Subject: Small automated guided vehicle for our training tables

Dear design office,

We run automation classrooms and repair our own equipment. We need 1,000 table-top automated guided vehicles a year, on mecanum wheels, to carry workpieces between model factory stations. Pupils also take the vehicle apart and rebuild it. It must therefore belong to our 15 mm block system: 4 mm round grooves with a 3 mm mouth, and 2.5 mm single-pole plugs. Please leave one input and three servo outputs free for their experiments.

Each trip carries three workpieces, 26 mm in diameter and 14 mm high, 50 g together. A vacuum cup loads them from above, and their top faces may lie at most 75 mm over the table. The vehicle must stay within 260 mm length, 190 mm width and 160 mm height, leads included, and under 1.4 kg.

It should drive at 0.2 m/s ahead and 0.15 m/s sideways, turn on the spot, and stop within 5 mm of the commanded point. It follows a black line, stops for obstacles, and sends us a picture of the floor ahead by radio. The table joints have steps of up to 1 mm.

We expect two hours of running, then a recharge within three hours that nobody has to attend. The vehicle backs into our existing dock, and must know when it is home. The dock has:
- two floor contacts, 24 mm apart and 3.5 mm high, 70 mm in front of its stop face, giving 12 V and 1.5 A;
- two guide rails, 6 mm wide, 20 mm high and 72 mm apart between centres, which reach 20 mm out of that face;
- a signal lamp on the centre line, 17 mm up.

The rooms are dry and heated, but the tables are dusty and the pupils are not gentle. Our teachers must be able to renew rollers, wheels, drives and battery with small hand tools.

Kind regards,
Head of equipment, training centres

## Design

**What the table and the dock ask for**

I reckon with 1.15 kg for the vehicle and 0.05 kg of workpieces, so 11.8 N on the floor and 2.9 N a wheel. The frame has no springs. On an uneven table two diagonal wheels can carry everything, so wheel, axle and bearings are sized for 5.9 N.

The hardest normal moment for a drive is a 1 mm step. A 30 mm wheel radius meets it at about 15 degrees, so each wheel needs 2.9 N × 0.26 × 0.03 m = 0.023 N m. Rolling drag, taken as a tenth of the weight, adds 0.009 N m. That makes 0.032 N m.

**Where motors, bays and frame go**

| Choice | Option | At the brief's limits | Result |
|---|---|---|---|
| Drive | Wheels straight on the gear motors' shafts | 2 × (60 + 1 + 32.6) = 187 mm of 190 mm; 3 mm of travel per encoder pulse | Loses: 1.5 mm spare a side, coarse stopping |
| | Motors beside the axles, with an open 2:1 stage | 171 mm; 1.5 mm per pulse | Chosen |
| Bays | On top of the controller | Workpiece tops at 92.5 + 5.5 + 14 = 112 mm | Loses: limit 75 mm |
| | Behind it, on the rear motor | 45 + 5.5 + 14 = 64.5 mm | Chosen |
| Frame | One moulded chassis | Pupils cannot rebuild it | Loses |
| | Motor cases with system grooves, joined by blocks | Comes apart by sliding | Chosen |
| Rollers | 45 degrees to the axle | At this wheel width the seats of the two flanges are out of line, so each hand needs its own flange | Loses |
| | Twisted by one seat pitch, 38 degrees | One flange for both hands; sideways speed 0.78 of forward | Chosen |

Four motor cases of 60 x 30 x 30 mm lie across the vehicle, with their undersides 15 mm over the floor. Each axle line runs in the 15 mm gap between two of them. The battery lies on the front pair. The controller rests partly on the battery and partly on two 30 mm columns.

**Wheels that pupils can mend**

Each wheel has eight rollers between two identical flanges. A roller runs from one seat to the neighbouring seat of the other flange, and the choice of neighbour sets the hand. The wheel radius is 30.0 mm at a roller's middle and 29.8 mm where the next one takes over. Each roller ends in 6.2 mm balls behind a 5.7 mm mouth, so a worn roller snaps out at the rim. A collet hub with a winged nut clamps the wheel to its axle by hand.

**Axles in plain bearings**

The 4 mm axle runs in two plastic bearings 17 mm apart, with the wheel's middle 44 mm outside the outer one. Side grip adds 0.8 × 5.9 N × cos 38° = 3.7 N at 30 mm radius. The outer bearing then carries (5.9 × 61 + 3.7 × 30) / 17 = 28 N, or about 1.4 MPa over 4 x 5 mm. The axle's weakest section is the 3.5 mm neck with its flat under the inner hub: (5.9 × 39 + 3.7 × 30) N mm / 3.7 mm³ = 92 MPa. This reverses at every turn, and the neck's sharp corners can more than double it, so against a fatigue strength of about 240 MPa for 303 the axle's life isn't shown. Before release the corners need a radius and a fatigue sum.

The bores have 0.2 mm of play, which lets the chassis sink about 0.6 mm. Pinion and wheel gear lie side by side at axle height, so this hardly changes their centre distance. Module 1.5 also suits an open, dusty stage.

**Torque from motor to floor**

Three stages of 20:9, one of 19:10 and the open 2:1 stage give 41.7:1. The motor's 3,700 rpm at 9 V becomes 83 rpm at the wheel on 8.4 V, or 0.26 m/s.

- Needed: 0.032 N m a wheel.
- The tyre slips at 0.8 × 2.9 N × 0.03 m = 0.07 N m at most; with freely turning rollers, at 0.07 × sin 38° = 0.043 N m. That leaves little to spare on dust.
- The motor gives 0.2 N m at its best power and about 0.4 N m at stall, after a tenth lost in each stage.

Only a jammed wheel loads the gears fully. The last pair in the case then sees 0.24 N m / 4.75 mm, or about 50 N, on teeth 3.1 mm wide, roughly 100 MPa at the root. Acetal would fail there, so the last gears are metal. The faster stages stay acetal.

**Finding the way and docking**

A two-channel sensor reads the line behind a shade plate. Two ultrasonic sensors look ahead, each turned 7.5 degrees outward. The camera looks down, 15 degrees forward of vertical. The six-pole magnet on each motor gives 3 × 41.7 = 125 pulses a wheel turn.

At the rear, forks with 9 mm slots take the 6 mm guide rails. Two switches report contact, and a hooded phototransistor sees the lamp. The bronze contact leaves hang about 1.3 mm over the floor when laden. Their upturned tips ride over the 3.5 mm dock contacts, and each leaf then bends 2.2 mm and presses with about 1.5 N.

**Energy and wiring**

Seven cells of 1.2 V and 2.1 Ah hold 17.6 Wh. At an average of 7 W that is 2.5 hours, and 2.0 hours once they have aged to 80% of their capacity. Cells of 1.8 Ah would then last only 15.1 × 0.8 / 7 = 1.7 hours. The charger feeds 0.9 A into the pack. The motor bridges and electronics draw at most 2.3 + 0.6 = 2.9 A through a 3 A fuse. Such a fuse holds less when warm, so its rating in a hot pack must be checked.

Most leads arch from the controller's socket rows into open rings on both flanks, and from there to motors and sensors. A ribbon tells the controller that the vehicle is docked and charging.

**Pieces, materials and processes**

At this volume, plus spares, moulding suits nearly all the plastic. Studs are 0.08 mm wider than their grooves, and that grip must repeat on every piece. Undercut grooves need slides, or must open along the mould's draw.

| Pieces | Material | Process |
|---|---|---|
| Blocks of 15 and 30 mm, rail and bearing blocks | PA6 | Injection moulding with slides |
| Thin blocks, angle blocks, strips, docking wedges | Acetal | Injection moulding |
| Wheel flanges, hubs, nuts, wheel gears | PA6 | Injection moulding; hub threads turned, nuts tapped |
| Roller cores and treads | Acetal, TPE | Moulded, then overmoulded |
| Axles | Stainless steel 303 | Turned, flat milled |
| Motor, battery, controller and sensor cases, bays | ABS | Injection moulding; motor, battery and ultrasonic cases welded |
| Charger lid | Clear PC | Injection moulding |
| Fast gears and open pinion | Acetal | Injection moulding |
| Lay wheel, lay pinion, output gear | Brass, phosphor bronze, steel C45 | Turned and hobbed |
| Output shaft | 42CrMo4 | Turned, flat milled |
| Charging contacts | Phosphor bronze | Laser cut, bent, nickel plated |
| Links between the cells | Nickel silver | Laser cut |
| Circuit boards | FR4 | Parts placed and soldered |

Can motors, cells, camera, display, USB hub, switches, plugs, bushes, clips and screws are bought.

**Building it and taking it apart**

Motors and bearing blocks slide together first. Bays and docking bar follow, then battery, controller, nose, mast and charger. Leads and camera come next, and the wheels last. Each axle, with wheel and gear, goes in as one unit and is held by two clips. Gear motors and battery are welded, so they are replaced whole.

**Check against the brief**

| Target | Verdict |
|---|---|
| 260 x 190 x 160 mm | Met: about 235 x 171 x 140 mm with leads |
| Under 1.4 kg | 1.15 kg by estimate; to be weighed |
| Three workpieces, 50 g, tops at 75 mm or less | Met: 64.5 mm, standing 2 mm above the rim, and nothing lies over the bays |
| 0.2 m/s ahead, 0.15 m/s sideways | 0.26 and 0.20 m/s calculated unloaded; to be tested |
| Turns on the spot | Met: the two sides drive opposite ways |
| Stops within 5 mm | 1.5 mm per pulse; to be tested with wheel slip |
| 1 mm steps | Motor torque suffices; to be tested, since grip on dust is scant and the contact leaves clear a step by only about 0.3 mm; slipping would call for a softer tread, scraping for higher leaves |
| Line, obstacles, radio picture | Sensors provided; to be tested |
| Two hours' running | 2.5 h calculated; aged to 80% of their capacity, the cells give 17.6 Wh × 0.8 / 7 W = 2.0 h with nothing to spare, and a pack aged further will fall short and must be renewed. To be tested, and the 7 W must be measured before release |
| Recharge within three hours | 2.1 / 0.9 = 2.3 h, about 2.7 h with losses; to be tested. Charging unattended isn't shown: the charger's cut-off for full or hot cells has still to be laid down |
| Fits the dock, knows it is home | Fits by size; docking to be tested |
| One input, three servo outputs free | Met: input I4 and three servo pin strips |
| Block system and plugs | Met: 4 mm grooves with a 3 mm mouth, 15 mm grid, 2.5 mm plugs |
| Repair with small tools | Met for rollers and wheels; awkward for battery and drives, which stays open |
| Dust, rough pupils, rebuilding | Not shown: a blow on a wheel must be worked out for the axle's neck, and bearings and stud grip tried in dust over many rebuilds |
| Safe in pupils' hands | Missed: the open gears can nip a finger, and there is no stop button |
| 1,000 a year | Processes suit it; not costed |

These weak spots stay open:
- To change the battery, the front right axle must come out, the leads on that flank and on the charger must be unplugged, and the charger must slide out too. The buyer has yet to say whether this suits the teachers; if not, the pack needs a free way out.
- Changing a motor means stripping what stands on it. The buyer must be asked about this too.
- There is no separate stop button; the on/off key acts through the processor. If that hangs, the vehicle could drive off the table onto someone's foot, so a watchdog chip on the controller board switches off the motor bridges by itself when the processor's pulse stays away for 0.2 s. By then the vehicle has gone 0.26 × 0.2 = 0.05 m, and it still has to run out. Before release this must be tried by hanging the processor at full speed, and a stop button that cuts the bridges directly must be added.
- The single encoder channel cannot tell direction. If that spoils the 5 mm stop, the encoder board needs a second one, which also takes a four-pole plug and lead and one more controller input for each motor.
- Without springs, a lightly loaded wheel can slip and make the vehicle drift. The drift must be measured, and one axle line made to rock if it exceeds those 5 mm.
- The open gears collect dust. At stall they can also nip a pupil's finger with 0.4 N m / 15 mm = 27 N. Before release each pair needs a removable guard, checked to keep fingers from the teeth, and the model below does not have it. Still to be worked out are its shape in the 23 mm between motor case and wheel, its hold on the case, and its room under the leads and the outer bays. It must also let the axle come out sideways with its gear.

design.py (build123d, millimetres) builds the pieces and their assembly, and ends with product, the parts list, where each made piece names the folder of its shop programs. Its other words: bodies: what moves as one, the first standing still; joins: how the copies of a body hold; joints: a tree, each at 0 in the pose drawn; stops: copies that meet at the end of a range; couples: gears, screws, belts and cables; rolls: how it runs on the floor; cables: drawn only; order: each copy with the way it comes from, and how far; show: about six seconds of the product at work; along: threaded on before the wire is fixed; yearly: how many are made in a year; spec: the ratings, loads, sizes and flows of such a product; drives: what moves each axis; tools: tool points with their payload. Part 1 of 3:

FILE: design.py
"""Automated guided vehicle on four mecanum wheels, built from a 15 mm block system.

x runs across the vehicle, y towards the camera, z up. The bays are at the rear.
"""

import math
from functools import cache

from build123d import *


# Block system. Standard face: 4 mm round groove with a 3 mm mouth, on a 15 mm grid.
GRID = 15
HALF = GRID / 2
THIN = 5
GROOVE, MOUTH, GROOVE_MID = 4, 3, 2.1
FLAT_DEPTH = 3.2  # the shallow groove of thin blocks and cases
STUD_H, NECK = 3, 2.9
GRIP = 0.08  # a stud is this much wider than its groove; both are gauged to 0.02
TONGUE_L = 5
CORE_D, CORE_FLOOR = 2.9, 2  # coring of the blocks
DIMPLE_D, DIMPLE_AT = 2.6, 4.8
EDGE = 0.3
LEAD_IN, LEAD_L = 0.3, 0.6  # the ends of the grooves are flared
RIDGE_W, RIDGE_H = 0.5, 0.35  # the energy director on the rim of a welded case
DRAFT, SHUT_OFF = 0.6, 3.5
BORED_L, CROSS_BORE, CROSS_BORE_AT = 22.5, 4.4, 17
ANGLE_MID = {7.5: 4.3, 15: 6}  # thickness of the angle blocks at their middle
PRISM_LAND = 2.5
PLATE_T = 2.5

# Axes
AXLE_Z, WHEELBASE, WHEEL_X = 30, 90, 69
AXLE_D, AXLE_L, AXLE_IN, AXLE_BORE = 4, 82.5, 3, 4.2
FLAT_CUT, AXLE_FLAT_X = 0.6, 28.9  # axles and motor shafts drive by a flat
CLIP_GROOVE, CLIP_T, CLIP_PLAY = 3.2, 0.6, 0.15  # DIN 6799 3.2
BEARING_X, BEARING_L, BEARING_D, BEARING_H, BEARING_WALL = (8, 25), 5, 8, 29.6, 2  # two plain bearings to an axle
BEARING_TONGUE_X, BEARING_TONGUE_L, LUG_T, LUG_OUT, LUG_Z = 20, 10, 2, 3, 11.5
CLIP_X = [BEARING_X[0] + side * (BEARING_L / 2 + CLIP_PLAY + CLIP_T / 2) for side in (-1, 1)]  # a clip on each side of the inner bearing

# Wheel: each roller runs from one seat of the inner flange to the next seat of the outer one
ROLLERS, BALL_CIRCLE, BALL_SPAN = 8, 25.4, 25
ROLLER_STEP = 360 / ROLLERS
BALL_D, SEAT_D, SEAT_MOUTH, SEAT_WALL, SEAT_REACH = 6.2, 6.5, 5.7, 1.25, 1.1
TREAD_L, TREAD_MID, TREAD_END = 24, 13.1, 10.9
SPINDLE_D, ROLLER_NECK, COLLAR_D, COLLAR_T = 4, 3, 7.4, 1.6
FLANGE_H, FLANGE_T, WEB_T = 16.3, 2.2, 1.5
LOBE_R, NOTCH_R, SLIT_W, SLIT_R = 28, 26.3, 1.2, 20.5
DISH_FLOOR, DISH_MOUTH, DRUM_R = 13.2, 17.5, 15.4
PIN_CIRCLE, DRIVE_PIN, DOWEL_D, DOWEL_GRIP, DOWEL_ANGLES = 9.5, 3, 2.5, 0.1, (36, 108, 216, 288)

# Collet hub
HUB_D, HUB_T, STEM_D, STEM_PITCH, STEM_L = 25, 2.5, 8, 1, 12.7
HUB_RIM, HUB_RECESS = 2, 0.4
COLLET_ROOT, COLLET_TIP, COLLET_END, COLLET_SLIT = 6.8, 5.6, 17.2, 1
COLLET_DRAW = 0.1  # the nut's cone is this much narrower, so it closes the collet 0.4 before it seats
KEEPER_AT, KEEPER_L, KEEPER_D, NECK_D = 16.1, 1.2, 3.6, 3.5  # a bead in the collet lies in a neck of the axle
CLAMPED = 2 * WEB_T
DRIVE_PIN_H, THREAD_END, THREAD_TOP = 2.2, 3.1, STEM_L - 0.6
NUT_START = THREAD_END + STEM_PITCH  # the nut's thread starts past the run-out of the stem's
NUT_H, NUT_D, NUT_TOP, NUT_THREAD, WING_R, WING_T = 14.5, 13, 9.5, 9.6, 10.5, 2.6

# Open gear stage, module 1.5
MODULE, PINION_Z, GEAR_Z, SHIFT = 1.5, 10, 20, 0.35
MOTOR_TO_AXLE = MODULE * (PINION_Z + GEAR_Z) / 2
GEAR_X, GEAR_W, GEAR_RIM = 46.2, 5.7, 11.3
PINION_X, PINION_W, SLEEVE_X, SLEEVE_D = 40, 6, 30.8, 7
NECK_X = (GEAR_X - KEEPER_AT, WHEEL_X - WEB_T + KEEPER_AT)

# Gear motor
CASE_L, CASE_W, CASE_WALL = 60, 30, 1.4
CAN_D, CAN_FLATS, CAN_L, CAN_FRONT = 24.2, 18.3, 26.9, 8.6
CAN_BOSS, CAN_BOSS_H, CAN_TAIL_H, ROTOR_D, ROTOR_FLAT, TAB_Y = 6.2, 1.6, 1.1, 2, 0.5, 7.6
FINE, SMALL_Z, BIG_Z, LAY_Z, OUTPUT_Z, FINE_SHIFT = 0.5, 9, 20, 10, 19, 0.4
THINNED = 0.07  # each tooth is thinned by this share of its module, for backlash
LAY_Y = FINE * (SMALL_Z + BIG_Z) / 2
LAY_D, LAY_L, LAY_BORE, END_PLAY = 2, 20, 2.05, 0.2  # all gears that run free are reamed
# Standard face: flanged bushes of sintered bronze, as bore, outside, length, flange and its thickness
FRONT_BUSH, TAIL_BUSH, BUSH_FIT = (4, 6, 4, 8, 1), (2, 4, 2, 5, 0.5), 0.04
TRAIN_X, STAGE, CLUSTER_W, FRONT_X = 10.5, 5.1, 2.2, 26.6
CLUSTER_HUB, CLUSTER_DISC = 3.76, 8.45
GATE_AT, GATE_POCKET_D, GATE_POCKET_H = 2.6, 1.6, 0.5  # a pocket keeps the gate's scar off the cluster's running face
CLUSTER_L = STAGE + CLUSTER_W + END_PLAY
LAY_X = TRAIN_X + CLUSTER_L + END_PLAY
OUTPUT_X, TAIL_FACE = LAY_X + STAGE, TRAIN_X + STAGE - END_PLAY
OUTPUT_W, LAY_PINION_L = FRONT_X - END_PLAY - OUTPUT_X, FRONT_X - END_PLAY - LAY_X
LAY_WHEEL_W, SEAT_KNURL, BORE_LEAD = 4.7, 0.03, 0.2
TAIL_X, TAIL_CHAMFER, SHAFT_END, FLAT_X, SHAFT_FLAT = 13.3, 0.15, 44, 33, AXLE_D / 2 - FLAT_CUT
MAGNET_D, MAGNET_T, MAGNET_X = 9, 1.7, -21.3
ENCODER_W, ENCODER_X = 21, -24.4
POWER_Y, POWER_Z = -8.3, 6
HEADER_W, HEADER_L, ENCODER_GRIP, PIN_PITCH = 5.6, 9, 9, 2.54
DECK_Z, KEEL_Z = AXLE_Z + CASE_W / 2, AXLE_Z - CASE_W / 2

# Plugs. Standard face: 2.5 mm single-pole plug and socket
PIN_D, PIN_L, PLUG_W, PLUG_D, PLUG_H, CROSS_AT = 2.5, 5, 5.8, 7.2, 13.5, 5
SOCKET_D, SOCKET_L, TAIL_D, TAIL_L = 3.6, 5.6, 1.2, 2
PRESS, SOCKET_SEAT, SOCKET_ROOM = 0.06, 3.65, 3.9
FLARE_D, FLARE_L, STAKE_D, STAKE_T, STAKE_FLOOR = 4.4, 0.4, 2.2, 0.4, 0.8
BOARD_T, TAIL_HOLE, TAB_HOLE, SCREW_HOLE, PILOT = 1.6, 1.3, 1.8, 2.5, 1.75
WIRE_D, WIRE_SEAT = 1.1, 1
WIRE_SLOT, COMB_PITCH = 1, 2.1  # a soldered lead leaves its case through a comb, which grips each core

# Controller: x and y from its middle, z from the seam of its shells
CTRL_W, CTRL_Y, CTRL_Z, CTRL_LOW, CTRL_HIGH, CTRL_WALL, CTRL_R = 90, -7.5, 85.5, 10.5, 7, 1.6, 2.5
CTRL_BOARD, CTRL_BOARD_Z = 82, -0.4
ROW_IN, ROW_OUT, ROW_TOP, ROW_PITCH, ROW_N = 29, 36.5, 15, 7.5, 8
SUPPLY_X, INLET_Y = 21.5, 33.75
ROW_Y = [ROW_TOP - k * ROW_PITCH for k in range(ROW_N)]
CTRL_SOCKETS = (
    [(side * x, y) for side in (-1, 1) for x in (ROW_OUT, ROW_IN) for y in ROW_Y]
    + [(side * SUPPLY_X, ROW_Y[-1]) for side in (-1, 1)]
    + [(ROW_IN, INLET_Y), (ROW_OUT, INLET_Y)]
)
SCREEN_W, SCREEN_L, SCREEN_Y, KEY_Y, KEY_D = 37, 49.5, 4, -34, 5.4
PANEL_W, PANEL_L, PANEL_T, PANEL_Y, PANEL_TAIL_Y = 42.5, 58, 3.4, 2, -19.6
SERVO_X, SERVO_Y = -35, (31.4, 35.2, 39)
USB_X, USB_Y, USB_W, USB_H, USB_L = -18.5, 44.7, 13.2, 5.8, 13.8
USB_LEG_X, USB_LEG_BACK, USB_LEG_HOLE = 6.57, 10.3, 2.3  # the two legs of a right-angle USB-A shell
CARD_X, CARD_Y, CARD_W, CARD_L, CARD_T = 0, 34, 12, 11.4, 1.5
# Standard face: six-way ribbon plug of IEC 60603-13 on a 2.54 mm pin header. Its key lies beside the odd pins, and the cases' windows take it
EXT_X, EXT_Y, EXT_W, EXT_H, EXT_L = 38.8, 24.4, 12.2, 6.1, 14.5
EXT_KEY_W, EXT_KEY_H, EXT_KEY_L, EXT_SLOT_AT, EXT_PLAY, RIBBON_PITCH = 3.7, 0.8, 6.5, 9.5, 0.15, 1.27
POST_W, POST_OUT, POST_TAIL, POST_HOLE, POST_BEND, EXT_NOTCH = 0.64, 6, 3, 1, 1.5, 13.6
RIBBON_PINS = ("GND", "SDA", "SCL", "DOCKED", "CHARGING", "GND")  # from pin 1, the red core, on every port
HOOK_X, HOOK_W, HOOK_T, HOOK_L, BARB = 30, 6, 1.2, 8, 0.5
VENT_DEPTHS, VENT_PITCH = (3.5, 2.5, 1.5), 4  # from the middle outward
SPEAKER_D, SPEAKER_H, SPEAKER_Y, SPEAKER_TAGS = 20, 4, -22, -7.5
SPEAKER_SOCKET, SPEAKER_SOCKET_AT, SPEAKER_GRIP = (2.9, 4, 4.3, 0.5), (16.5, -19.3), 1.8
CTRL_TONGUES = [(3 * HALF, -HALF), (3 * HALF, 35), (5 * HALF, -30), (5 * HALF, 22)]

# Battery: x and y from its middle, z from its seam.
PACK_W, PACK_Y, PACK_WALL, PACK_FLOOR, PACK_R = 60.4, 52.5, 0.9, 1.3, 3
# Standard face: AA cell, at its largest diameter
CELL_D, CELL_L, CELL_CAP, CELLS, LINK_T, LINK_W, LINK_R = 14.5, 50.3, 1.2, 7, 0.2, 5, 1
PACK_GROOVE_Y, PACK_BOSS_H, PACK_VENT = 25, 3.5, 1.5
PACK_SOCKETS = [(-ROW_PITCH / 2, CELL_D / 2), (ROW_PITCH / 2, CELL_D / 2)]
PACK_TONGUES = [(3 * HALF, -3 * HALF), (3 * HALF, HALF)]

# Charging module: x and y from its middle, z from its seam
CHG_W, CHG_L, CHG_AT, CHG_LOW, CHG_HIGH, CHG_WALL = 30, 60, (22.6, 70, 86), 11, 6.5, 1.4
CHG_BOARD_W, CHG_BOARD_L, CHG_BOARD_Z = 26, 56, -0.9
CHG_SOCKETS = [(x, y) for x in (-10, 10) for y in (17.5, 25)]
CHG_SCREWS, CHG_HEAD_Z, CHG_MARK_Y = [(0, 21.25), (0, -19)], 2.3, 18
RIBBON_AT, BATTERY_WAY_Y, BATTERY_WAY_Z, BATTERY_PAD_X, BATTERY_PAD_PITCH = (-6.5, -3), -18, 2.8, -8, 2.8
CHG_LAMPS = [(10, 4), (10, -3.5), (-9, -24), (6, -12)]
WELL_END, WELL_L, WELL_R, WELL_FLOOR, WELL_WALL, WELL_COLLAR = 0.4, 20, 4, 3.9, 1.2, 2.3  # the lid is sunk round the ribbon plug

# Bays and docking bar
BAY_W, BAY_H, BAY_BORE, BAY_FLOOR, BAY_Y = 30, 17.5, 27, 5.5, -82.5
WORK_D, WORK_H = 26, 14
BAR_Y, BAR_Z, ROW_BACK_Y = -90, 32.5, -60
WEDGE_W, WEDGE_H, WEDGE_LAND, WEDGE_LIP = 18, 8.5, 5, 1.2  # its tip stands one stroke behind the plunger's
HEEL_OUT, HEEL_T, HEEL_TOP = 2, 2.5, -2.3
SWITCH_L, SWITCH_T, PLUNGER_AT, PLUNGER_L, PLUNGER_OUT, PLUNGER_TRAVEL = 30, 7.5, 22, 11, 3, 2
SWITCH_SOCKETS = [(5, -4.5), (5, 4.5)]
HOLDER_SOCKETS, SPIGOT_D, SPIGOT_L, EYE_D, HOOD_L, HOOD_WALL = (4.5, 10.5), 8, 4, 5, 8.75, 1.2
BEAD, BEAD_L, FINGER_SLIT = 0.25, 1.6, 1.2  # the hood snaps on
RING_D, RING_BORE, RING_AT = 8.8, 6.2, 6.6
CONTACT_X, CONTACT_T, CONTACT_W, CONTACT_R, CONTACT_Z = 12, 0.3, 6, 1, 8
CONTACT_WIRE_X, CONTACT_COMB_Y = 3, (12, 13.5)
CONTACT_LUG, CONTACT_ROOT, CONTACT_ARM, CONTACT_TIP, CONTACT_SLOPE, CONTACT_BEND = 4, 9, 16, 9, 20, 2

# Front
POST_Y, ARM_ANGLE, MAST_Y, MAST_ANGLE = 110, 7.5, 77.5, 15
SONAR_GROOVES = [(-GRID, 1), (GRID, 1), (0, -1)]  # x, and top or bottom
SONAR_GAP = 1  # the track sensor's lead passes here
SONAR_W, SONAR_H, SONAR_BACK, SONAR_LID, SONAR_WALL, EYE_X, CAN_EYE = 45, 30, 12.5, 2.5, 1.4, 11.25, 16
SONAR_BOARD_Z, SONAR_BOARD_T, SONAR_POSTS = -8.5, 1.2, [(x, y) for x in (-18.3, 18.3) for y in (-7.8, 7.8)]
TRACK_W, TRACK_WALL, TRACK_BOARD, TRACK_BOARD_Z, TRACK_BOARD_Y = 30, 1.4, (26, 8.6), -11.5, -1.4
TRACK_PADS, TRACK_PAD_Y, TRACK_WIRE_Z = (-5.4, -3.2, 3.2, 5.4), 2.6, -6.3
TRACK_SEAM, SEAM_STEP = [(TRACK_W, 2.5), (4, 5)], 0.35  # a step across the front, as half width and drop
SHADE_W, SHADE_T, SHADE_STUD, SHADE_SEAT = 60, 2, 4.5, 3
CAM_W, CAM_L, CAM_T, CAM_LIFT, LENS_D, LENS_L, CAM_LEAD = 42, 33, 15, 2, 17, 15, (14, 10)
USB_HUB_L, USB_HUB_H, USB_HUB_D, USB_HUB_GAP, USB_HUB_END = 59.5, 14, 18.5, 12.5, 10
FERRITE_D, FERRITE_L, FERRITE_AT, CAM_CABLE = 10.5, 21, (49, 75, 93), 3.4

X, Y, Z = Vector(1, 0, 0), Vector(0, 1, 0), Vector(0, 0, 1)
ON_FLOOR = (Align.CENTER, Align.CENTER, Align.MIN)
HANGING = (Align.CENTER, Align.CENTER, Align.MAX)


# ---------------------------------------------------------------- features that many pieces share

def frame(at, z=Z, y=Y):
    """The place whose origin is at, with its z and y axes along the given ways."""
    return Location(Plane(origin=at, x_dir=Vector(y).cross(Vector(z)), z_dir=z))


def slab(x, y, z):
    """A box between three pairs of limits."""
    (x0, x1), (y0, y1), (z0, z1) = sorted(x), sorted(y), sorted(z)
    return Solid.make_box(x1 - x0, y1 - y0, z1 - z0, Plane((x0, y0, z0)))


def rod(at, along, d, length, end_d=None):
    """A cylinder, or a cone if its far end has another diameter."""
    plane = Plane(origin=at, z_dir=along)
    return Solid.make_cone(d / 2, end_d / 2, length, plane) if end_d else Solid.make_cylinder(d / 2, length, plane)


def drafted(width, length, radius, z, height, draft=DRAFT):
    """A rounded box that narrows from the level z over height, upward or downward."""
    with BuildPart() as body:
        with BuildSketch():
            RectangleRounded(width, length, radius)
        extrude(amount=abs(height), taper=draft)
        if height < 0:
            mirror(about=Plane.XY, mode=Mode.REPLACE)
    return Pos(0, 0, z) * body.part.solid()


def post(x, y, foot, tip):
    """A rib between two pairs of limits, which narrows from the level of its foot to that of its tip."""
    with BuildPart() as rib:
        with BuildSketch(Plane.XY.offset(foot)):
            with Locations((sum(x) / 2, sum(y) / 2)):
                Rectangle(abs(x[1] - x[0]), abs(y[1] - y[0]))
        extrude(amount=tip - foot, taper=DRAFT)
    return rib.part.solid()


def notch(x, y, floor):
    """A window that is open to the seam at z = 0. Its sides lean, since the mould's halves shut on each other there."""
    with BuildPart() as window:
        with BuildSketch(Plane.XY.offset(floor)):
            with Locations((sum(x) / 2, sum(y) / 2)):
                Rectangle(abs(x[1] - x[0]), abs(y[1] - y[0]))
        wider = 2 * abs(floor) * math.tan(math.radians(SHUT_OFF))
        with BuildSketch():
            with Locations((sum(x) / 2, sum(y) / 2)):
                Rectangle(abs(x[1] - x[0]) + wider, abs(y[1] - y[0]) + wider)
        loft(ruled=True)
    return window.part.solid()


def comb_lanes(count):
    """Where the slots of a comb lie, from its middle."""
    return [(k - (count - 1) / 2) * COMB_PITCH for k in range(count)]


def pilot(at, along, depth):
    """The cored hole of a tapping screw."""
    return rod(at, along, PILOT + depth * 0.012, depth, PILOT - depth * 0.012)


@cache
def keyhole(d, neck, depth):
    """The section of grooves and studs, from the face at y = 0 inward."""
    with BuildSketch() as section:
        with Locations((0, GROOVE_MID)):
            Circle(d / 2)
        Rectangle(neck, GROOVE_MID, align=(Align.CENTER, Align.MIN))
        Rectangle(GRID, depth, align=(Align.CENTER, Align.MIN), mode=Mode.INTERSECT)
    return section.sketch.face()


@cache
def lead_in(depth):
    """The flare at a groove's end at z = 0."""
    with BuildPart() as flare:
        with BuildSketch():
            add(keyhole(GROOVE + 2 * LEAD_IN, MOUTH + 2 * LEAD_IN, GRID))
            Rectangle(MOUTH + 2 * LEAD_IN, 2)
        extrude(amount=LEAD_L + 0.1, taper=math.degrees(math.atan(LEAD_IN / LEAD_L)))
        add(slab((-GRID, GRID), (0, depth), (0, GRID)), mode=Mode.INTERSECT)
    return flare.part.solid()


@cache
def channel(length, depth, flared):
    with BuildPart() as cut:
        extrude(keyhole(GROOVE, MOUTH, depth), length, Z)
        for end in (Pos(), Pos(0, 0, length) * Rot(0, 180, 0))[:flared]:
            add(end * lead_in(depth))
    return cut.part.solid()


def groove(start, along, into, length, depth=FLAT_DEPTH, flared=2):
    """What a groove takes away: it runs from start along the face, and reaches into the piece. So many of its ends are flared."""
    return frame(start, along, into) * channel(length, depth, flared)


def blind_groove(start, along, into, length, seat):
    """A groove that a mould half forms from its open end. It narrows, and has its true size where the stud sits."""
    wider = seat * math.tan(math.radians(DRAFT))
    with BuildPart() as cut:
        with BuildSketch():
            add(keyhole(GROOVE + 2 * wider, MOUTH + 2 * wider, FLAT_DEPTH + wider))
            Rectangle(MOUTH + 2 * wider, 2)
        extrude(amount=length, taper=DRAFT)
        add(lead_in(FLAT_DEPTH))
    return frame(start, along, into) * cut.part.solid()


def tongue(middle, along, out, length=TONGUE_L):
    """A short rail that grips in a groove."""
    start = Vector(middle) - Vector(along) * length / 2
    return frame(start, along, out) * Solid.extrude(keyhole(GROOVE + GRIP, NECK, STUD_H), Z * length)


def rooted_tongue(middle, along, out, length=TONGUE_L):
    """A tongue whose neck reaches back into a drafted wall."""
    root = frame(middle, along, out) * slab((-NECK / 2, NECK / 2), (-EDGE, 0), (-length / 2, length / 2))
    return tongue(middle, along, out, length).fuse(root).solid()


@cache
def square_stud():
    with BuildPart() as head:
        add(tongue((0, 0, 0), X, Z))
        add(tongue((0, 0, 0), Y, Z), mode=Mode.INTERSECT)
    return head.part.solid()


def stud(at, out=Z, y=Y):
    """The square stud, which enters a groove either way."""
    return frame(at, out, y) * square_stud()


def tongue_pairs(places, z, out):
    """Tongues along x, each place mirrored to the left."""
    return [tongue((side * x, y, z), X, out) for x, y in places for side in (-1, 1)]


def polar(radius, degrees):
    return radius * math.cos(math.radians(degrees)), radius * math.sin(math.radians(degrees))


def tip_diameter(module, count, shift):
    return module * (count + 2 * (0.95 + shift))


@cache
def teeth(module, count, shift):
    """An involute gear of 20 degrees with a tooth on +x."""
    pressure, pitch = math.radians(20), module * count / 2
    base, tip, root = pitch * math.cos(pressure), tip_diameter(module, count, shift) / 2, pitch - module * (1.25 - shift)
    involute = lambda angle: math.tan(angle) - angle
    at_pitch = module * (math.pi / 2 + 2 * shift * math.tan(pressure) - THINNED) / (2 * pitch)
    half = lambda r: math.degrees(at_pitch + involute(pressure) - involute(math.acos(min(base / r, 1))))
    low, step = max(base, root + module / 8), 360 / count
    flank = (low, (2 * low + tip) / 3, tip)
    with BuildSketch() as outline:
        with BuildLine():
            for middle in (k * step for k in range(count)):
                ThreePointArc(*(polar(r, middle - half(r)) for r in flank))
                Line(polar(tip, middle - half(tip)), polar(tip, middle + half(tip)))
                ThreePointArc(*(polar(r, middle + half(r)) for r in flank))
                Polyline(*(polar(r, middle + turn) for r, turn in ((low, half(low)), (root, half(low)), (root, step - half(low)), (low, step - half(low)))))
        make_face()
    return outline.sketch.face()


# ---------------------------------------------------------------- blocks of the system

SIDES = (X, Y, -X, -Y)


def block_groove(side, length, blind=False):
    return groove(side * HALF, Z, -side, CROSS_BORE_AT if blind else length, GRID, 1 if blind else 2)


def block_coring(length, end, reach=None):
    """The cored holes that open at a block's groove end (-1) or stud end (1)."""
    face, depth = (length if end > 0 else 0), length / 2 - CORE_FLOOR / 2
    holes = [rod((x, y, face), Z * -end, DIMPLE_D, depth, DIMPLE_D - 0.3) for x in (-DIMPLE_AT, DIMPLE_AT) for y in (-DIMPLE_AT, DIMPLE_AT)]
    return holes + [rod((0, 0, 0), Z, CORE_D, reach or length - CORE_FLOOR, CORE_D - 0.5)] * (end < 0)


def cross_bore():
    return rod((0, -HALF, CROSS_BORE_AT), Y, CROSS_BORE, GRID)


@cache
def make_block(length, bored=False):
    """Four grooves along z, one across the end at z = 0, and a stud on the other end."""
    with BuildPart() as block:
        Box(GRID, GRID, length, align=ON_FLOOR)
        chamfer(block.edges().filter_by(Axis.Z), EDGE)
        add([block_groove(side, length, bored and side.Y) for side in SIDES], mode=Mode.SUBTRACT)
        add(groove((0, -HALF, 0), Y, Z, GRID, GRID), mode=Mode.SUBTRACT)
        add(block_coring(length, -1, CROSS_BORE_AT - CROSS_BORE if bored else None) + block_coring(length, 1), mode=Mode.SUBTRACT)
        if bored:
            add(cross_bore(), mode=Mode.SUBTRACT)
        add(stud((0, 0, length)))
    return block.part


@cache
def make_block_5(length=GRID):
    """A groove along y below and a stud above. The long one reaches further towards +y."""
    with BuildPart() as block:
        add(slab((-HALF, HALF), (-HALF, length - HALF), (0, THIN)))
        chamfer(block.edges().filter_by(Axis.Y), EDGE)
        add(groove((0, -HALF, 0), Y, Z, length), mode=Mode.SUBTRACT)
        add(stud((0, 0, THIN)))
    return block.part


def spacer_grooves(length=GRID):
    return [groove(side * (HALF / 2 if side.X else HALF) - Z * length / 2, Z, -side, length) for side in SIDES]


@cache
def make_block_7():
    """7.5 thick along x, with four grooves along z and no stud."""
    with BuildPart() as block:
        Box(HALF, GRID, GRID)
        chamfer(block.edges().filter_by(Axis.Z), EDGE)
        add(spacer_grooves(), mode=Mode.SUBTRACT)
    return block.part


def slanted_face(angle):
    return Pos(0, 0, ANGLE_MID[angle]) * Rot(0, -angle, 0)


@cache
def make_angle_block(angle):
    """A stud below, and a grooved face that rises towards +x."""
    mid, rise = ANGLE_MID[angle], HALF * math.tan(math.radians(angle))
    with BuildPart() as block:
        with BuildSketch(Plane.XZ):
            Polygon((-HALF, 0), (HALF, 0), (HALF, mid + rise), (-HALF, mid - rise), align=None)
        extrude(amount=HALF, both=True)
        chamfer(block.edges().filter_by(Axis.Y), EDGE)
        add(slanted_face(angle) * groove((0, -HALF, 0), Y, -Z, GRID), mode=Mode.SUBTRACT)
        add(stud((0, 0, 0), -Z))
    return block.part


PRISM_MID = (GRID + 2 * PRISM_LAND) / (2 * math.sqrt(3))


def prism_face(turn):
    """A face of the 60 degree block: 180 is its base, 60 and -60 its slopes."""
    return Pos(0, 0, PRISM_MID) * Rot(0, turn, 0) * Pos(0, 0, PRISM_MID)


@cache
def make_prism_block():
    faces = [prism_face(turn) for turn in (180, 60, -60)]
    corners = [(face * Pos(x, 0, 0)).position for face in faces for x in (HALF, -HALF)]
    with BuildPart() as block:
        with BuildSketch(Plane.XZ):
            Polygon(*((p.X, p.Z) for p in corners), align=None)
            with Locations((0, PRISM_MID)):
                Circle(AXLE_BORE / 2, mode=Mode.SUBTRACT)
                with PolarLocations(5.4, 3, 90):  # coring
                    Circle(1, mode=Mode.SUBTRACT)
        extrude(amount=HALF, both=True)
        add([face * square_stud() for face in faces])
    return block.part


def rail_grooves():
    return [groove((-GRID, 0, THIN), X, -Z, 2 * GRID)] + [groove((-GRID, side * HALF, THIN / 2), X, Y * -side, 2 * GRID, flared=0) for side in (-1, 1)]


@cache
def make_rail_block():
    with BuildPart() as rail:
        Box(2 * GRID, GRID, THIN, align=ON_FLOOR)
        add(rail_grooves(), mode=Mode.SUBTRACT)
        add([stud((x, 0, 0), -Z) for x in (-HALF, HALF)])
    return rail.part


@cache
def make_plate(length, thickness, stud_y=0):
    with BuildPart() as plate:
        Box(length, GRID, thickness, align=ON_FLOOR)
        chamfer(plate.edges().group_by(Axis.Z)[-1], EDGE)
        add([stud((x, stud_y, 0), -Z) for x in (-HALF, HALF)])
    return plate.part


@cache
def make_spring_cam():
    """Two studs back to back: it joins two grooves, crossed or in line."""
    with BuildPart() as cam:
        add([stud((0, 0, 0), way) for way in (Z, -Z)])
    return cam.part


@cache
def make_strip():
    with BuildPart() as strip:
        add([tongue((0, 0, 0), X, way, GRID) for way in (Z, -Z)])
    return strip.part


@cache
def make_wire_holder():
    """A slit ring along y on a flared foot."""
    foot, waist = 1.2, 3
    with BuildPart() as holder:
        with BuildSketch(Plane.XZ):
            Polygon((-HALF, 0), (HALF, 0), (HALF, foot), (waist, RING_AT - waist), (-waist, RING_AT - waist), (-HALF, foot), align=None)
            with Locations((0, RING_AT)):
                Circle(RING_D / 2)
                Circle(RING_BORE / 2, mode=Mode.SUBTRACT)
                Rectangle(RING_D, foot, rotation=20, align=(Align.MIN, Align.CENTER), mode=Mode.SUBTRACT)
        extrude(amount=HALF / 2, both=True)
        add(stud((0, 0, 0), -Z))
    return holder.part


BEARING_END = BEARING_X[1] + BEARING_L / 2
BEARING_TONGUES = [(x, side, z) for x in (-BEARING_TONGUE_X, BEARING_TONGUE_X) for side in (-1, 1) for z in (-HALF, HALF)]


def bearing_bores():
    """Each through both bearings of an axle, with a lead-in at its mouth."""
    inner = BEARING_X[0] - BEARING_L / 2
    return [rod(way * inner, way, AXLE_BORE, BEARING_END - inner).fuse(rod(way * BEARING_END, -way, AXLE_BORE + 1, 0.5, AXLE_BORE)).solid() for way in (X, -X)]


def bearing_lugs():
    """Each reaches round the end of one gear motor, above the wings of the gear's nut."""
    face, top, flank = CASE_L / 2 - 0.1, BEARING_H / 2, HALF - 0.2
    lug = slab((BEARING_END - 1, face + LUG_T), (-flank, 1.4 - flank), (LUG_Z, top)).fuse(slab((face, face + LUG_T), (-flank - LUG_OUT, -flank), (LUG_Z, top))).solid()
    return [lug, Rot(0, 0, 180) * lug]


@cache
def make_bearing_block():
    """An open box between two gear motors, which carries two axles in line along x.."""
    wide, edges = GRID - 2 * BEARING_WALL + 0.4, (BEARING_X[0] - BEARING_WALL / 2, BEARING_X[0] + BEARING_WALL / 2, BEARING_END - BEARING_WALL)
    with BuildPart() as block:
        add(drafted(2 * BEARING_END, GRID, 0.8, 0, BEARING_H / 2))
        for start, end in ((-edges[2], -edges[1]), (-edges[0], edges[0]), edges[1:]):
            add(Pos((start + end) / 2, 0) * drafted(end - start + 0.3, wide + 0.3, 1, BEARING_H / 2, -BEARING_H / 2), mode=Mode.SUBTRACT)
        mirror(about=Plane.XY)
        add([rod(way * (x - BEARING_L / 2), way, BEARING_D, BEARING_L) for x in BEARING_X for way in (X, -X)])
        add(bearing_bores(), mode=Mode.SUBTRACT)
        add([rooted_tongue((x, side * HALF, z), X, Y * side, BEARING_TONGUE_L) for x, side, z in BEARING_TONGUES] + bearing_lugs())
    return block.part


# ---------------------------------------------------------------- wheel, hub and open gears

def drive_holes(z, depth):
    return [rod((x, 0, z), Z, DRIVE_PIN + 0.2, depth) for x in (-PIN_CIRCLE, PIN_CIRCLE)]


def dish():
    """The hollow of a wheel flange, which holds the hub or its nut."""
    with BuildPart() as hollow:
        with BuildSketch(Plane.XZ):
            with BuildLine():
                wall = Polyline((DISH_MOUTH, FLANGE_H), (0, FLANGE_H), (0, WEB_T), (DISH_FLOOR, WEB_T), (DISH_FLOOR + 0.8, FLANGE_H - 6))
                TangentArc(wall @ 1, wall @ 0, tangent=wall % 1)
            make_face()
        revolve(axis=Axis.Z)
    return hollow.part


def ball_seat():
    """A cup for a roller's ball, open to the other flange. Two lips keep it from the rim; the slit lets them give by 0.25 each."""
    centre = Vector(BALL_CIRCLE, 0, BALL_SPAN / 2)
    with BuildPart() as seat:
        with BuildSketch(Plane.XZ):
            with BuildLine():
                crown = CenterArc((0, 0), SEAT_D / 2, 0, 90)
                Polyline(crown @ 1, (0, -2 * SEAT_REACH), (SEAT_D / 2, -2 * SEAT_REACH), crown @ 0)
            make_face()
        revolve(axis=Axis.Z)
        with BuildSketch(Plane.YZ):
            Circle(SEAT_MOUTH / 2)
            Rectangle(SEAT_MOUTH, SEAT_MOUTH / 2, align=(Align.CENTER, Align.MAX))
        extrude(amount=SEAT_D)
    return Pos(centre) * seat.part


@cache
def make_wheel_flange():
    """Half a wheel, from its middle plane outward. Two alike make a wheel of either hand."""
    under, turns = FLANGE_H - FLANGE_T, [k * ROLLER_STEP for k in range(ROLLERS)]
    with BuildPart() as flange:
        with BuildSketch(Plane.XZ):
            with BuildLine():
                drum = Polyline((SLIT_R - 1, under), (0, under), (0, 0), (DRUM_R, 0), (DRUM_R + 0.8, under - 5.5))
                TangentArc(drum @ 1, drum @ 0, tangent=drum % 1)
            make_face()
        revolve(axis=Axis.Z)
        with BuildSketch(Plane.XY.offset(under)):
            with BuildLine():
                for turn in turns:
                    ThreePointArc(polar(NOTCH_R, turn), polar(LOBE_R, turn + ROLLER_STEP / 2), polar(NOTCH_R, turn + ROLLER_STEP))
            make_face()
        extrude(amount=FLANGE_T)
        with BuildSketch(Plane.XY.offset(BALL_SPAN / 2 - SEAT_REACH)):
            with PolarLocations(BALL_CIRCLE, ROLLERS):
                Circle(SEAT_D / 2 + SEAT_WALL)
            RegularPolygon(LOBE_R - 0.4, ROLLERS, major_radius=False, rotation=ROLLER_STEP / 2, mode=Mode.INTERSECT)
        extrude(amount=FLANGE_H - BALL_SPAN / 2 + SEAT_REACH - 1)
        add(dish(), mode=Mode.SUBTRACT)
        seat = ball_seat()
        add([Rot(0, 0, turn) * seat for turn in turns], mode=Mode.SUBTRACT)
        with PolarLocations(SLIT_R, ROLLERS):
            Box(GRID, SLIT_W, FLANGE_H, align=(Align.MIN, Align.CENTER, Align.MIN), mode=Mode.SUBTRACT)
        add([rod((0, 0, 0), Z, STEM_D + 0.2, WEB_T), *drive_holes(0, WEB_T)], mode=Mode.SUBTRACT)
        for turn in DOWEL_ANGLES:  # the dowels of each flange are pressed into the holes of the other
            add(rod((*polar(PIN_CIRCLE, turn), 0), -Z, DOWEL_D + DOWEL_GRIP, WEB_T - EDGE))
            add(rod((*polar(PIN_CIRCLE, turn), EDGE - WEB_T), -Z, DOWEL_D + DOWEL_GRIP, EDGE, DOWEL_D - EDGE))
            add(rod((*polar(PIN_CIRCLE, -turn), 0), Z, DOWEL_D, WEB_T), mode=Mode.SUBTRACT)
    return flange.part


ROLLER_L = math.hypot(BALL_SPAN, 2 * BALL_CIRCLE * math.sin(math.radians(ROLLER_STEP / 2)))
COLLAR_END = TREAD_L / 2 - 0.6


def ball_coring(way):
    return rod(way * (ROLLER_L / 2 - 0.5), way, 2, BALL_D, 2.2)


@cache
def make_roller_core(cored=True):
    """A spindle with two collars that key the tread, and a cored ball at each end."""
    with BuildPart() as core:
        Cylinder(SPINDLE_D / 2, 2 * COLLAR_END)
        Cylinder(ROLLER_NECK / 2, ROLLER_L)
        for way in (Z, -Z):
            add(rod(way * COLLAR_END, -way, COLLAR_D, COLLAR_T))
            with Locations(way * ROLLER_L / 2):
                Sphere(BALL_D / 2)
            add(rod(way * (ROLLER_L + BALL_D - 0.8) / 2, way, BALL_D, 1), mode=Mode.SUBTRACT)
            if cored:
                add(ball_coring(way), mode=Mode.SUBTRACT)
    return core.part


@cache
def make_roller_tread():
    end = TREAD_L / 2
    with BuildPart() as tread:
        with BuildSketch(Plane.XZ):
            with BuildLine():
                crown = ThreePointArc((TREAD_END / 2, -end), (TREAD_MID / 2, 0), (TREAD_END / 2, end))
                bore = [(COLLAR_D / 2, end), (COLLAR_D / 2, COLLAR_END - COLLAR_T), (SPINDLE_D / 2, COLLAR_END - COLLAR_T)]
                Polyline(crown @ 1, *bore, *[(r, -z) for r, z in reversed(bore)], crown @ 0)
            make_face()
        revolve(axis=Axis.Z)
    return tread.part


def collet_radius(z):
    return (COLLET_ROOT + (COLLET_TIP - COLLET_ROOT) * (z - STEM_L) / (COLLET_END - STEM_L)) / 2


def hub_bore():
    """(radius, z) along the hub's bore: free under the thread, and closed on the axle at the collet."""
    grip, free = (AXLE_D - PRESS) / 2, AXLE_D / 2 + 0.05
    return [(grip, COLLET_END), (grip, STEM_L), (free, STEM_L - 1), (free + 0.14, EDGE - HUB_T), (free + 0.14 + EDGE, -HUB_T)]


@cache
def make_hub():
    """A disc with two driving pins, and a threaded stem that ends in a slit collet. The flat in its bore lies on +y."""
    crest, (tip, *bore), reach = STEM_D / 2 - 0.035, hub_bore(), KEEPER_L / 2
    keeper = [(tip[0], KEEPER_AT + reach), (KEEPER_D / 2, KEEPER_AT + reach - 0.2), (KEEPER_D / 2, KEEPER_AT - reach + 0.2), (tip[0], KEEPER_AT - reach)]
    with BuildPart() as hub:
        with BuildSketch(Plane.XZ):
            Polygon((HUB_D / 2 - 0.5, -HUB_T), (HUB_D / 2, 0.5 - HUB_T), (HUB_D / 2, 0), (crest + 0.07, 0), (crest, THREAD_TOP - THIN), (crest, THREAD_TOP),
                    (COLLET_ROOT / 2, STEM_L), (COLLET_TIP / 2, COLLET_END), tip, *keeper, *bore, align=None)
        revolve(axis=Axis.Z)
        with BuildSketch(Plane.XY.offset(-HUB_T)):
            Circle(HUB_D / 2 - HUB_RIM)
            Circle(STEM_D / 2, mode=Mode.SUBTRACT)
        extrude(amount=HUB_RECESS, mode=Mode.SUBTRACT)
        with BuildSketch(Plane.YZ):
            Polygon((COLLET_TIP / 2 - 0.1, -HUB_T), (COLLET_TIP / 2 - 0.1, COLLET_END), *[(r - FLAT_CUT, z) for r, z in hub_bore()], align=None)
        flat = extrude(amount=AXLE_D, both=True, mode=Mode.PRIVATE)
        add(flat & rod((0, 0, -HUB_T), Z, COLLET_TIP - 0.4, HUB_T + COLLET_END))
        with Locations((0, 0, STEM_L + 0.2)):
            Box(STEM_D, COLLET_SLIT, COLLET_END, align=ON_FLOOR, mode=Mode.SUBTRACT)
        add([rod((x, 0, 0), Z, DRIVE_PIN, DRIVE_PIN_H, DRIVE_PIN - 0.1) for x in (-PIN_CIRCLE, PIN_CIRCLE)])
    return hub.part


@cache
def make_hub_nut(tapped=True):
    """A wing nut whose cone closes the collet, and wedges on it so that the nut stays tight. It stands on the clamped web, in the hub's coordinates."""
    top, core, cone = CLAMPED + NUT_H, (STEM_D - STEM_PITCH) / 2, NUT_START + NUT_THREAD + 1.7 * STEM_PITCH
    with BuildPart() as nut:
        add(rod((0, 0, CLAMPED), Z, NUT_D, NUT_H, NUT_TOP))
        with BuildSketch(Plane.XY.offset(CLAMPED)):
            RectangleRounded(WING_T, 2 * WING_R, 1)
        extrude(amount=NUT_H - 2, taper=1)
        with BuildSketch(Plane.XZ):
            Polygon((0, CLAMPED), (STEM_D / 2 + 0.4, CLAMPED), (STEM_D / 2 + 0.15, NUT_START), (core, NUT_START), (core - 0.1, cone),
                    *[(collet_radius(z) - COLLET_DRAW / 2, z) for z in (cone, top)], (0, top), align=None)
        revolve(axis=Axis.Z, mode=Mode.SUBTRACT)
        if tapped:
            add([rod((0, 0, NUT_START), Z, STEM_D, NUT_THREAD), rod((0, 0, NUT_START), Z, 2 * core, cone - NUT_START)], mode=Mode.SUBTRACT)
    return nut.part


@cache
def make_wheel_gear():
    with BuildPart() as gear:
        extrude(Rot(0, 0, 180 / GEAR_Z) * teeth(MODULE, GEAR_Z, -SHIFT), GEAR_W, Z)
        add(rod((0, 0, CLAMPED), Z, 2 * GEAR_RIM, GEAR_W - CLAMPED, 2 * GEAR_RIM + 0.2), mode=Mode.SUBTRACT)
        add([rod((0, 0, 0), Z, STEM_D + 0.2, CLAMPED), *drive_holes(0, CLAMPED)], mode=Mode.SUBTRACT)
    return gear.part


@cache
def make_pinion():
    """Along z in the motor's x; the flat in its bore faces +x."""
    with BuildPart() as pinion:
        extrude(Pos(0, 0, PINION_X) * teeth(MODULE, PINION_Z, SHIFT), PINION_W, Z)
        add(rod((0, 0, SLEEVE_X), Z, SLEEVE_D, PINION_X - SLEEVE_X, SLEEVE_D + 0.3))
        add(rod((0, 0, SLEEVE_X), Z, AXLE_BORE, FLAT_X + 0.5 - SLEEVE_X, AXLE_BORE - 0.1), mode=Mode.SUBTRACT)
        add(rod((0, 0, PINION_X + PINION_W), -Z, 5.4, PINION_W - 1.3, 5.2), mode=Mode.SUBTRACT)
        with BuildSketch(Plane.XY.offset(SLEEVE_X)):
            Circle((AXLE_D - PRESS) / 2)
            with Locations((SHAFT_FLAT, 0)):
                Rectangle(AXLE_D, AXLE_D, align=(Align.MIN, Align.CENTER), mode=Mode.SUBTRACT)
        extrude(amount=PINION_X + PINION_W - SLEEVE_X, mode=Mode.SUBTRACT)
        chamfer(pinion.edges().group_by(Axis.Z)[0].sort_by(SortBy.RADIUS)[0], EDGE)
    return pinion.part


AXLE_GROOVES = [(x - AXLE_IN, CLIP_T + 0.05, CLIP_GROOVE) for x in CLIP_X] + [(x - AXLE_IN, KEEPER_L, NECK_D) for x in NECK_X]


@cache
def make_axle():
    """Grooves for two clips at its inner end, a neck for each collet, and a flat on +y under both hubs."""
    with BuildPart() as axle:
        Cylinder(AXLE_D / 2, AXLE_L, align=ON_FLOOR)
        chamfer(axle.edges().filter_by(GeomType.CIRCLE), 0.4)
        for middle, width, d in AXLE_GROOVES:
            with BuildSketch(Plane.XY.offset(middle)):
                Circle(AXLE_D)
                Circle(d / 2, mode=Mode.SUBTRACT)
            extrude(amount=width / 2, both=True, mode=Mode.SUBTRACT)
        add(slab((-AXLE_D, AXLE_D), (SHAFT_FLAT, AXLE_D), (AXLE_FLAT_X - AXLE_IN, AXLE_L)), mode=Mode.SUBTRACT)
    return axle.part


# ---------------------------------------------------------------- gear motor, inside

CAN_BACK = CAN_FRONT - CAN_L
CASE_PINS = [(28.3, -7.5), (-20.2, 12.4), (-20.2, -12.4)]


def case_grooves():
    """The four grooves of the half below z = 0."""
    start, out = -CASE_L / 2, CASE_W / 2
    return [groove((start, side * HALF, -out), X, Z, CASE_L) for side in (-1, 1)] + [groove((start, side * out, -HALF), X, Y * -side, CASE_L) for side in (-1, 1)]


def case_room():
    """The inside of a half case, which steps round the grooves."""
    inner = CASE_W / 2 - CASE_WALL
    steps = [(inner, 0), (inner - 0.1, -4.3), (11.5, -4.4), (10.85, -5.6), (10.75, -10.7), (4.4, -10.8), (4.3, -inner)]
    with BuildPart() as room:
        with BuildSketch(Plane.YZ.offset(-CASE_L / 2)):
            Polygon(*steps, *[(-y, z) for y, z in reversed(steps)], align=None)
        extrude(amount=CASE_L, dir=X)
        add(Pos((FRONT_X - CASE_L / 2 + CASE_WALL) / 2, 0, 0) * drafted(FRONT_X + CASE_L / 2 - CASE_WALL, CASE_L, 1, 0, -CASE_W / 2), mode=Mode.INTERSECT)
    return room.part


def case_windows():
    """For the encoder's header and a power socket, in the back wall of the half below z = 0."""
    wall = (-CASE_L / 2 - 0.5, CASE_WALL + 0.1 - CASE_L / 2)
    sizes = ((0, HEADER_W / 2 + 0.05, HEADER_L / 2 + 0.15), (POWER_Y, SOCKET_D / 2, POWER_Z + SOCKET_D / 2 + 0.05))
    return [notch(wall, (y - half, y + half), -depth) for y, half, depth in sizes]


def rib(x0, x1, y0, y1, top):
    """A cross rib that rises from the floor of a half case."""
    return post((x0, x1), (y0, y1), 1 - CASE_W / 2, top)


def can_section(x, length, play=0.0):
    with BuildPart() as can:
        with BuildSketch(Plane.YZ.offset(x)):
            Circle(CAN_D / 2 + play)
            Rectangle(2 * CAN_D, CAN_FLATS + 2 * play, mode=Mode.INTERSECT)
        extrude(amount=length)
    return can.part


@cache
def make_bush(bore, outside, length, flange, flange_t):
    """Its flange stands on z = 0."""
    with BuildPart() as bush:
        Cylinder(outside / 2, length, align=ON_FLOOR)
        Cylinder(flange / 2, flange_t, align=ON_FLOOR)
        Cylinder((bore + BUSH_FIT) / 2, length, align=ON_FLOOR, mode=Mode.SUBTRACT)
    return bush.part


def bush_seat(x, way, bush):
    """The halves pinch the bush, and its flange lies against a shoulder."""
    _, outside, length, flange, flange_t = bush
    return [rod((x, 0, 0), way, outside - BUSH_FIT, length + 0.3), rod(X * x - way * 0.2, way, flange + 0.1, flange_t + 0.2)]


@cache
def make_motor_case(upper):
    """The halves part on the plane of the shafts, and trap motor, gears and encoder board."""
    wide = CASE_W / 2 - 1
    with BuildPart() as ribs:
        add([rib(x, x + 1.4, -wide, wide, 0) for x in (CAN_BACK + 3, CAN_FRONT - 6)])
        add(can_section(CAN_BACK, CAN_L, 0.1), mode=Mode.SUBTRACT)
        add(rib(CAN_FRONT, TRAIN_X - END_PLAY, -wide, wide, 0))  # bulkhead
        add(rib(TAIL_X - 0.1, TAIL_FACE, -wide, 3.9, 0))  # holds the bush of the output shaft's tail
        add(rib(CAN_BACK - 1.4, CAN_BACK - 0.15, -wide, wide, -6.5))
        add([rib(x, x + 1.1, -wide, wide, 1.2 - ENCODER_W / 2) for x in (ENCODER_X - 1.2, ENCODER_X + BOARD_T + 0.1)])
        add([post((x - 1.8, x + 1.8), (math.copysign(10.6, y), math.copysign(wide, y)), -6, 0) for x, y in CASE_PINS[1:]])
    with BuildPart() as room:
        add(case_room())
        add(ribs.part, mode=Mode.SUBTRACT)
    with BuildPart() as case:
        add(drafted(CASE_L, CASE_W, 0.8, 0, -CASE_W / 2))
        add(room.part, mode=Mode.SUBTRACT)
        add(case_grooves(), mode=Mode.SUBTRACT)
        add(rod((CAN_FRONT, 0, 0), X, CAN_BOSS + 0.1, TRAIN_X - CAN_FRONT), mode=Mode.SUBTRACT)
        add(bush_seat(TAIL_FACE, -X, TAIL_BUSH) + bush_seat(FRONT_X, X, FRONT_BUSH), mode=Mode.SUBTRACT)
        add(rod((CAN_FRONT, LAY_Y, 0), X, LAY_D + 0.04, LAY_L + 0.3), mode=Mode.SUBTRACT)
        add(case_windows(), mode=Mode.SUBTRACT)
        if upper:
            add([rod((x, y, 0), Z, 1.6, 2, 1.4) for x, y in CASE_PINS])
            mirror(about=Plane.XY, mode=Mode.REPLACE)
        else:
            add([rod((x, y, 0), -Z, 1.65, 2.4) for x, y in CASE_PINS], mode=Mode.SUBTRACT)
    return case.part


@cache
def make_motor_pinion():
    """The flat in its bore faces +x."""
    with BuildPart() as pinion:
        extrude(teeth(FINE, SMALL_Z, FINE_SHIFT), CLUSTER_W, Z)
        with BuildSketch():
            Circle((ROTOR_D - PRESS) / 2)
            with Locations((ROTOR_FLAT, 0)):
                Rectangle(ROTOR_D, ROTOR_D, align=(Align.MIN, Align.CENTER), mode=Mode.SUBTRACT)
        extrude(amount=CLUSTER_W, mode=Mode.SUBTRACT)
    return pinion.part


def gate_pocket():
    return rod((GATE_AT, 0, 0), Z, GATE_POCKET_D, GATE_POCKET_H)


@cache
def make_cluster_gear(bore=LAY_BORE):
    with BuildPart() as cluster:
        extrude(teeth(FINE, BIG_Z, -FINE_SHIFT), CLUSTER_W, Z)
        extrude(teeth(FINE, SMALL_Z, FINE_SHIFT), CLUSTER_L, Z)
        add([rod((0, 0, 0), Z, CLUSTER_HUB, CLUSTER_L), rod((0, 0, 0), Z, CLUSTER_DISC, CLUSTER_W)])
        Cylinder(bore / 2, CLUSTER_L, align=ON_FLOOR, mode=Mode.SUBTRACT)
        add(gate_pocket(), mode=Mode.SUBTRACT)
    return cluster.part


@cache
def make_hobbed_gear(count, shift, width, bore, stub=0):
    """A metal gear of the last two stages. Over the length stub it is turned down and knurled, for the wheel that is pressed on there."""
    with BuildPart() as gear:
        extrude(teeth(FINE, count, shift), width, Z)
        Cylinder(bore / 2, width, align=ON_FLOOR, mode=Mode.SUBTRACT)
        chamfer(gear.edges().filter_by(GeomType.CIRCLE).filter_by(lambda edge: edge.is_closed), BORE_LEAD)
        if stub:
            add(make_tube(GRID, AXLE_D, stub), mode=Mode.SUBTRACT)
    return gear.part


LAY_WHEEL = (BIG_Z, -FINE_SHIFT, LAY_WHEEL_W, AXLE_D - SEAT_KNURL)
LAY_PINION = (LAY_Z, FINE_SHIFT, LAY_PINION_L, LAY_BORE, LAY_WHEEL_W)
OUTPUT_GEAR = (OUTPUT_Z, -FINE_SHIFT, OUTPUT_W, AXLE_D - SEAT_KNURL)


@cache
def make_output_shaft():
    """Along z in the motor's x: a tail for the second cluster, and a flat for the pinion. The output gear's seat is knurled."""
    with BuildPart() as shaft:
        add(rod((0, 0, OUTPUT_X), Z, AXLE_D, SHAFT_END - OUTPUT_X))
        chamfer(shaft.edges().filter_by(GeomType.CIRCLE), EDGE)
        add(rod((0, 0, TAIL_X), Z, LAY_D, OUTPUT_X - TAIL_X))
        chamfer(shaft.edges().group_by(Axis.Z)[0], TAIL_CHAMFER)
        add(slab((SHAFT_FLAT, AXLE_D), (-AXLE_D, AXLE_D), (FLAT_X, SHAFT_END)), mode=Mode.SUBTRACT)
    return shaft.part

@cache
def make_board(width, length, holes, notches=(), radius=1):
    """A bare circuit board with holes (x, y, d), and notches (x, y, width) that open to its sides."""
    with BuildPart() as board:
        with BuildSketch():
            RectangleRounded(width, length, radius)
            for x, y, wide in notches:
                with Locations((x + math.copysign(HALF, x), y)):
                    RectangleRounded(GRID, wide, radius / 2, mode=Mode.SUBTRACT)
            for x, y, d in holes:
                with Locations((x, y)):
                    Circle(d / 2, mode=Mode.SUBTRACT)
        extrude(amount=BOARD_T)
    return board.part


def make_encoder_board():
    return make_board(ENCODER_W, ENCODER_W, tuple([(POWER_Y, z, TAIL_HOLE) for z in (-POWER_Z, POWER_Z)] + [(y, 0, TAB_HOLE) for y in (-TAB_Y, TAB_Y)]))


EXT_NOTCHES = tuple((side * EXT_X, EXT_Y, EXT_NOTCH) for side in (-1, 1))
POSTS = [(row * PIN_PITCH / 2, k * PIN_PITCH) for k in (-1, 0, 1) for row in (1, -1)]  # of a ribbon header, from pin 1 on


def post_back(x):
    """How far behind the face of an angled header a post turns down to the board."""
    return 1.5 * PIN_PITCH + POST_BEND + x


def make_controller_board():
    """It lies parts down, so its x runs against the controller's."""
    legs = [(side * USB_LEG_X - USB_X, USB_Y - USB_LEG_BACK, USB_LEG_HOLE) for side in (-1, 1)]
    posts = [(side * (EXT_X - post_back(x)), EXT_Y + y, POST_HOLE) for side in (-1, 1) for x, y in POSTS]
    return make_board(CTRL_BOARD, CTRL_BOARD, tuple([(-x, y, TAIL_HOLE) for x, y in CTRL_SOCKETS] + legs + posts), EXT_NOTCHES)


def make_charger_board():
    posts = [(RIBBON_AT[0] + x, RIBBON_AT[1] + y, POST_HOLE) for x, y in POSTS]
    return make_board(CHG_BOARD_W, CHG_BOARD_L, tuple([(x, y, TAIL_HOLE) for x, y in CHG_SOCKETS] + [(x, y, SCREW_HOLE) for x, y in CHG_SCREWS] + posts))


def make_track_board():
    return make_board(*TRACK_BOARD, ((0, 0, SCREW_HOLE),))


# ---------------------------------------------------------------- cases of the electrical units

def shell_room(width, length, height, wall, radius, floor=None):
    """The room inside a shell whose rim lies at z = 0; a negative height makes a tray."""
    return drafted(width - 2 * wall, length - 2 * wall, max(radius - wall, 0.6), 0, height - math.copysign(floor or wall, height))


CTRL_EDGE = CTRL_W / 2
HOOK_FACE, BARB_Z = CTRL_EDGE - CTRL_WALL - 0.15, 1.8 - HOOK_L


def controller_groove_places():
    """(way out, place along the wall) of the upright grooves round the lower shell."""
    flanks = [(side, y) for side in (X, -X) for y in (-5 * HALF, -3 * HALF, -HALF, HALF, 5 * HALF)]
    ends = [(-Y, x) for x in (-5 * HALF, -3 * HALF, 3 * HALF, 5 * HALF)] + [(Y, x) for x in (-5 * HALF, 5 * HALF)]
    return [(out, out * CTRL_EDGE + (Y if out.X else X) * along) for out, along in flanks + ends]


def controller_outer_cuts():
    """Grooves and the recesses round the catches: all open downward."""
    grooves = [blind_groove(at - Z * CTRL_LOW, Z, -out, CTRL_LOW - 1.6, THIN) for out, at in controller_groove_places()]
    recesses = [post((x - 4.2, x + 4.2), (side * (CTRL_EDGE + 1), side * (CTRL_EDGE - 0.65)), -CTRL_LOW, -3) for x in (-HOOK_X, HOOK_X) for side in (-1, 1)]
    return grooves + recesses


def extension_notches(width, reach):
    """In both flanks, from the seam to so far above or below the middle of a ribbon plug."""
    level = CTRL_BOARD_Z - PIN_PITCH + reach + math.copysign(EXT_PLAY, reach)
    span = (EXT_Y - width / 2 - EXT_PLAY, EXT_Y + width / 2 + EXT_PLAY)
    return [notch((side * (CTRL_EDGE - CTRL_WALL - 0.2), side * (CTRL_EDGE + 1)), span, level) for side in (-1, 1)]


def controller_ports():
    """Notches in the lower rim: USB and extension sockets, a finger's way to the memory card, and the speaker's vents."""
    wall = (CTRL_EDGE - CTRL_WALL - 0.2, CTRL_EDGE + 1)
    usb = [notch((USB_X - USB_W / 2 - 0.1, USB_X + USB_W / 2 + 0.1), wall, CTRL_BOARD_Z - USB_H - 0.2)]
    ext = extension_notches(EXT_W, -EXT_H / 2) + extension_notches(EXT_KEY_W, -EXT_H / 2 - EXT_KEY_H)
    vents = [Pos(side * (k + 0.5) * VENT_PITCH, 0) * notch((-1, 1), (-wall[0], -wall[1]), -depth) for k, depth in enumerate(VENT_DEPTHS) for side in (-1, 1)]
    return usb + ext + vents + [notch((CARD_X - HALF, CARD_X + HALF), wall, CTRL_BOARD_Z - USB_H)]


def catch_windows(side):
    return [slab((x - HOOK_W / 2 - 0.3, x + HOOK_W / 2 + 0.3), (side * (CTRL_EDGE - CTRL_WALL - 0.3), side * CTRL_EDGE), (-HOOK_L - 0.2, BARB_Z + 0.15)) for x in (-HOOK_X, HOOK_X)]


@cache
def make_controller_base():
    floor = CTRL_WALL - CTRL_LOW
    with BuildPart() as base:
        add(drafted(CTRL_W, CTRL_W, CTRL_R, 0, -CTRL_LOW))
        add(shell_room(CTRL_W, CTRL_W, -CTRL_LOW, CTRL_WALL, CTRL_R), mode=Mode.SUBTRACT)
        for out, at in controller_groove_places():  # the backs of the grooves carry the board
            add(frame(at - out * 2.7 + Z * floor, Z, out) * drafted(6.4, 3.6, 1, 0, CTRL_BOARD_Z - floor))
        add([rod((x, y, floor), Z, 3, CTRL_BOARD_Z - floor, 2.7) for x in (-24, 24) for y in (-11.25, 11.25)])
        add(rod((0, SPEAKER_Y, floor), Z, SPEAKER_D + 2.4, 2.5))
        add(rod((0, SPEAKER_Y, floor), Z, SPEAKER_D + 0.1, 2.5), mode=Mode.SUBTRACT)
        with Locations((0, SPEAKER_Y, floor)), GridLocations(4.5, 4.5, 3, 3):
            Cylinder(1.4, CTRL_WALL, align=HANGING, mode=Mode.SUBTRACT)
        add(controller_outer_cuts(), mode=Mode.SUBTRACT)
        add(controller_ports() + catch_windows(1) + catch_windows(-1), mode=Mode.SUBTRACT)
        add(tongue_pairs(CTRL_TONGUES, -CTRL_LOW, -Z))
    return base.part
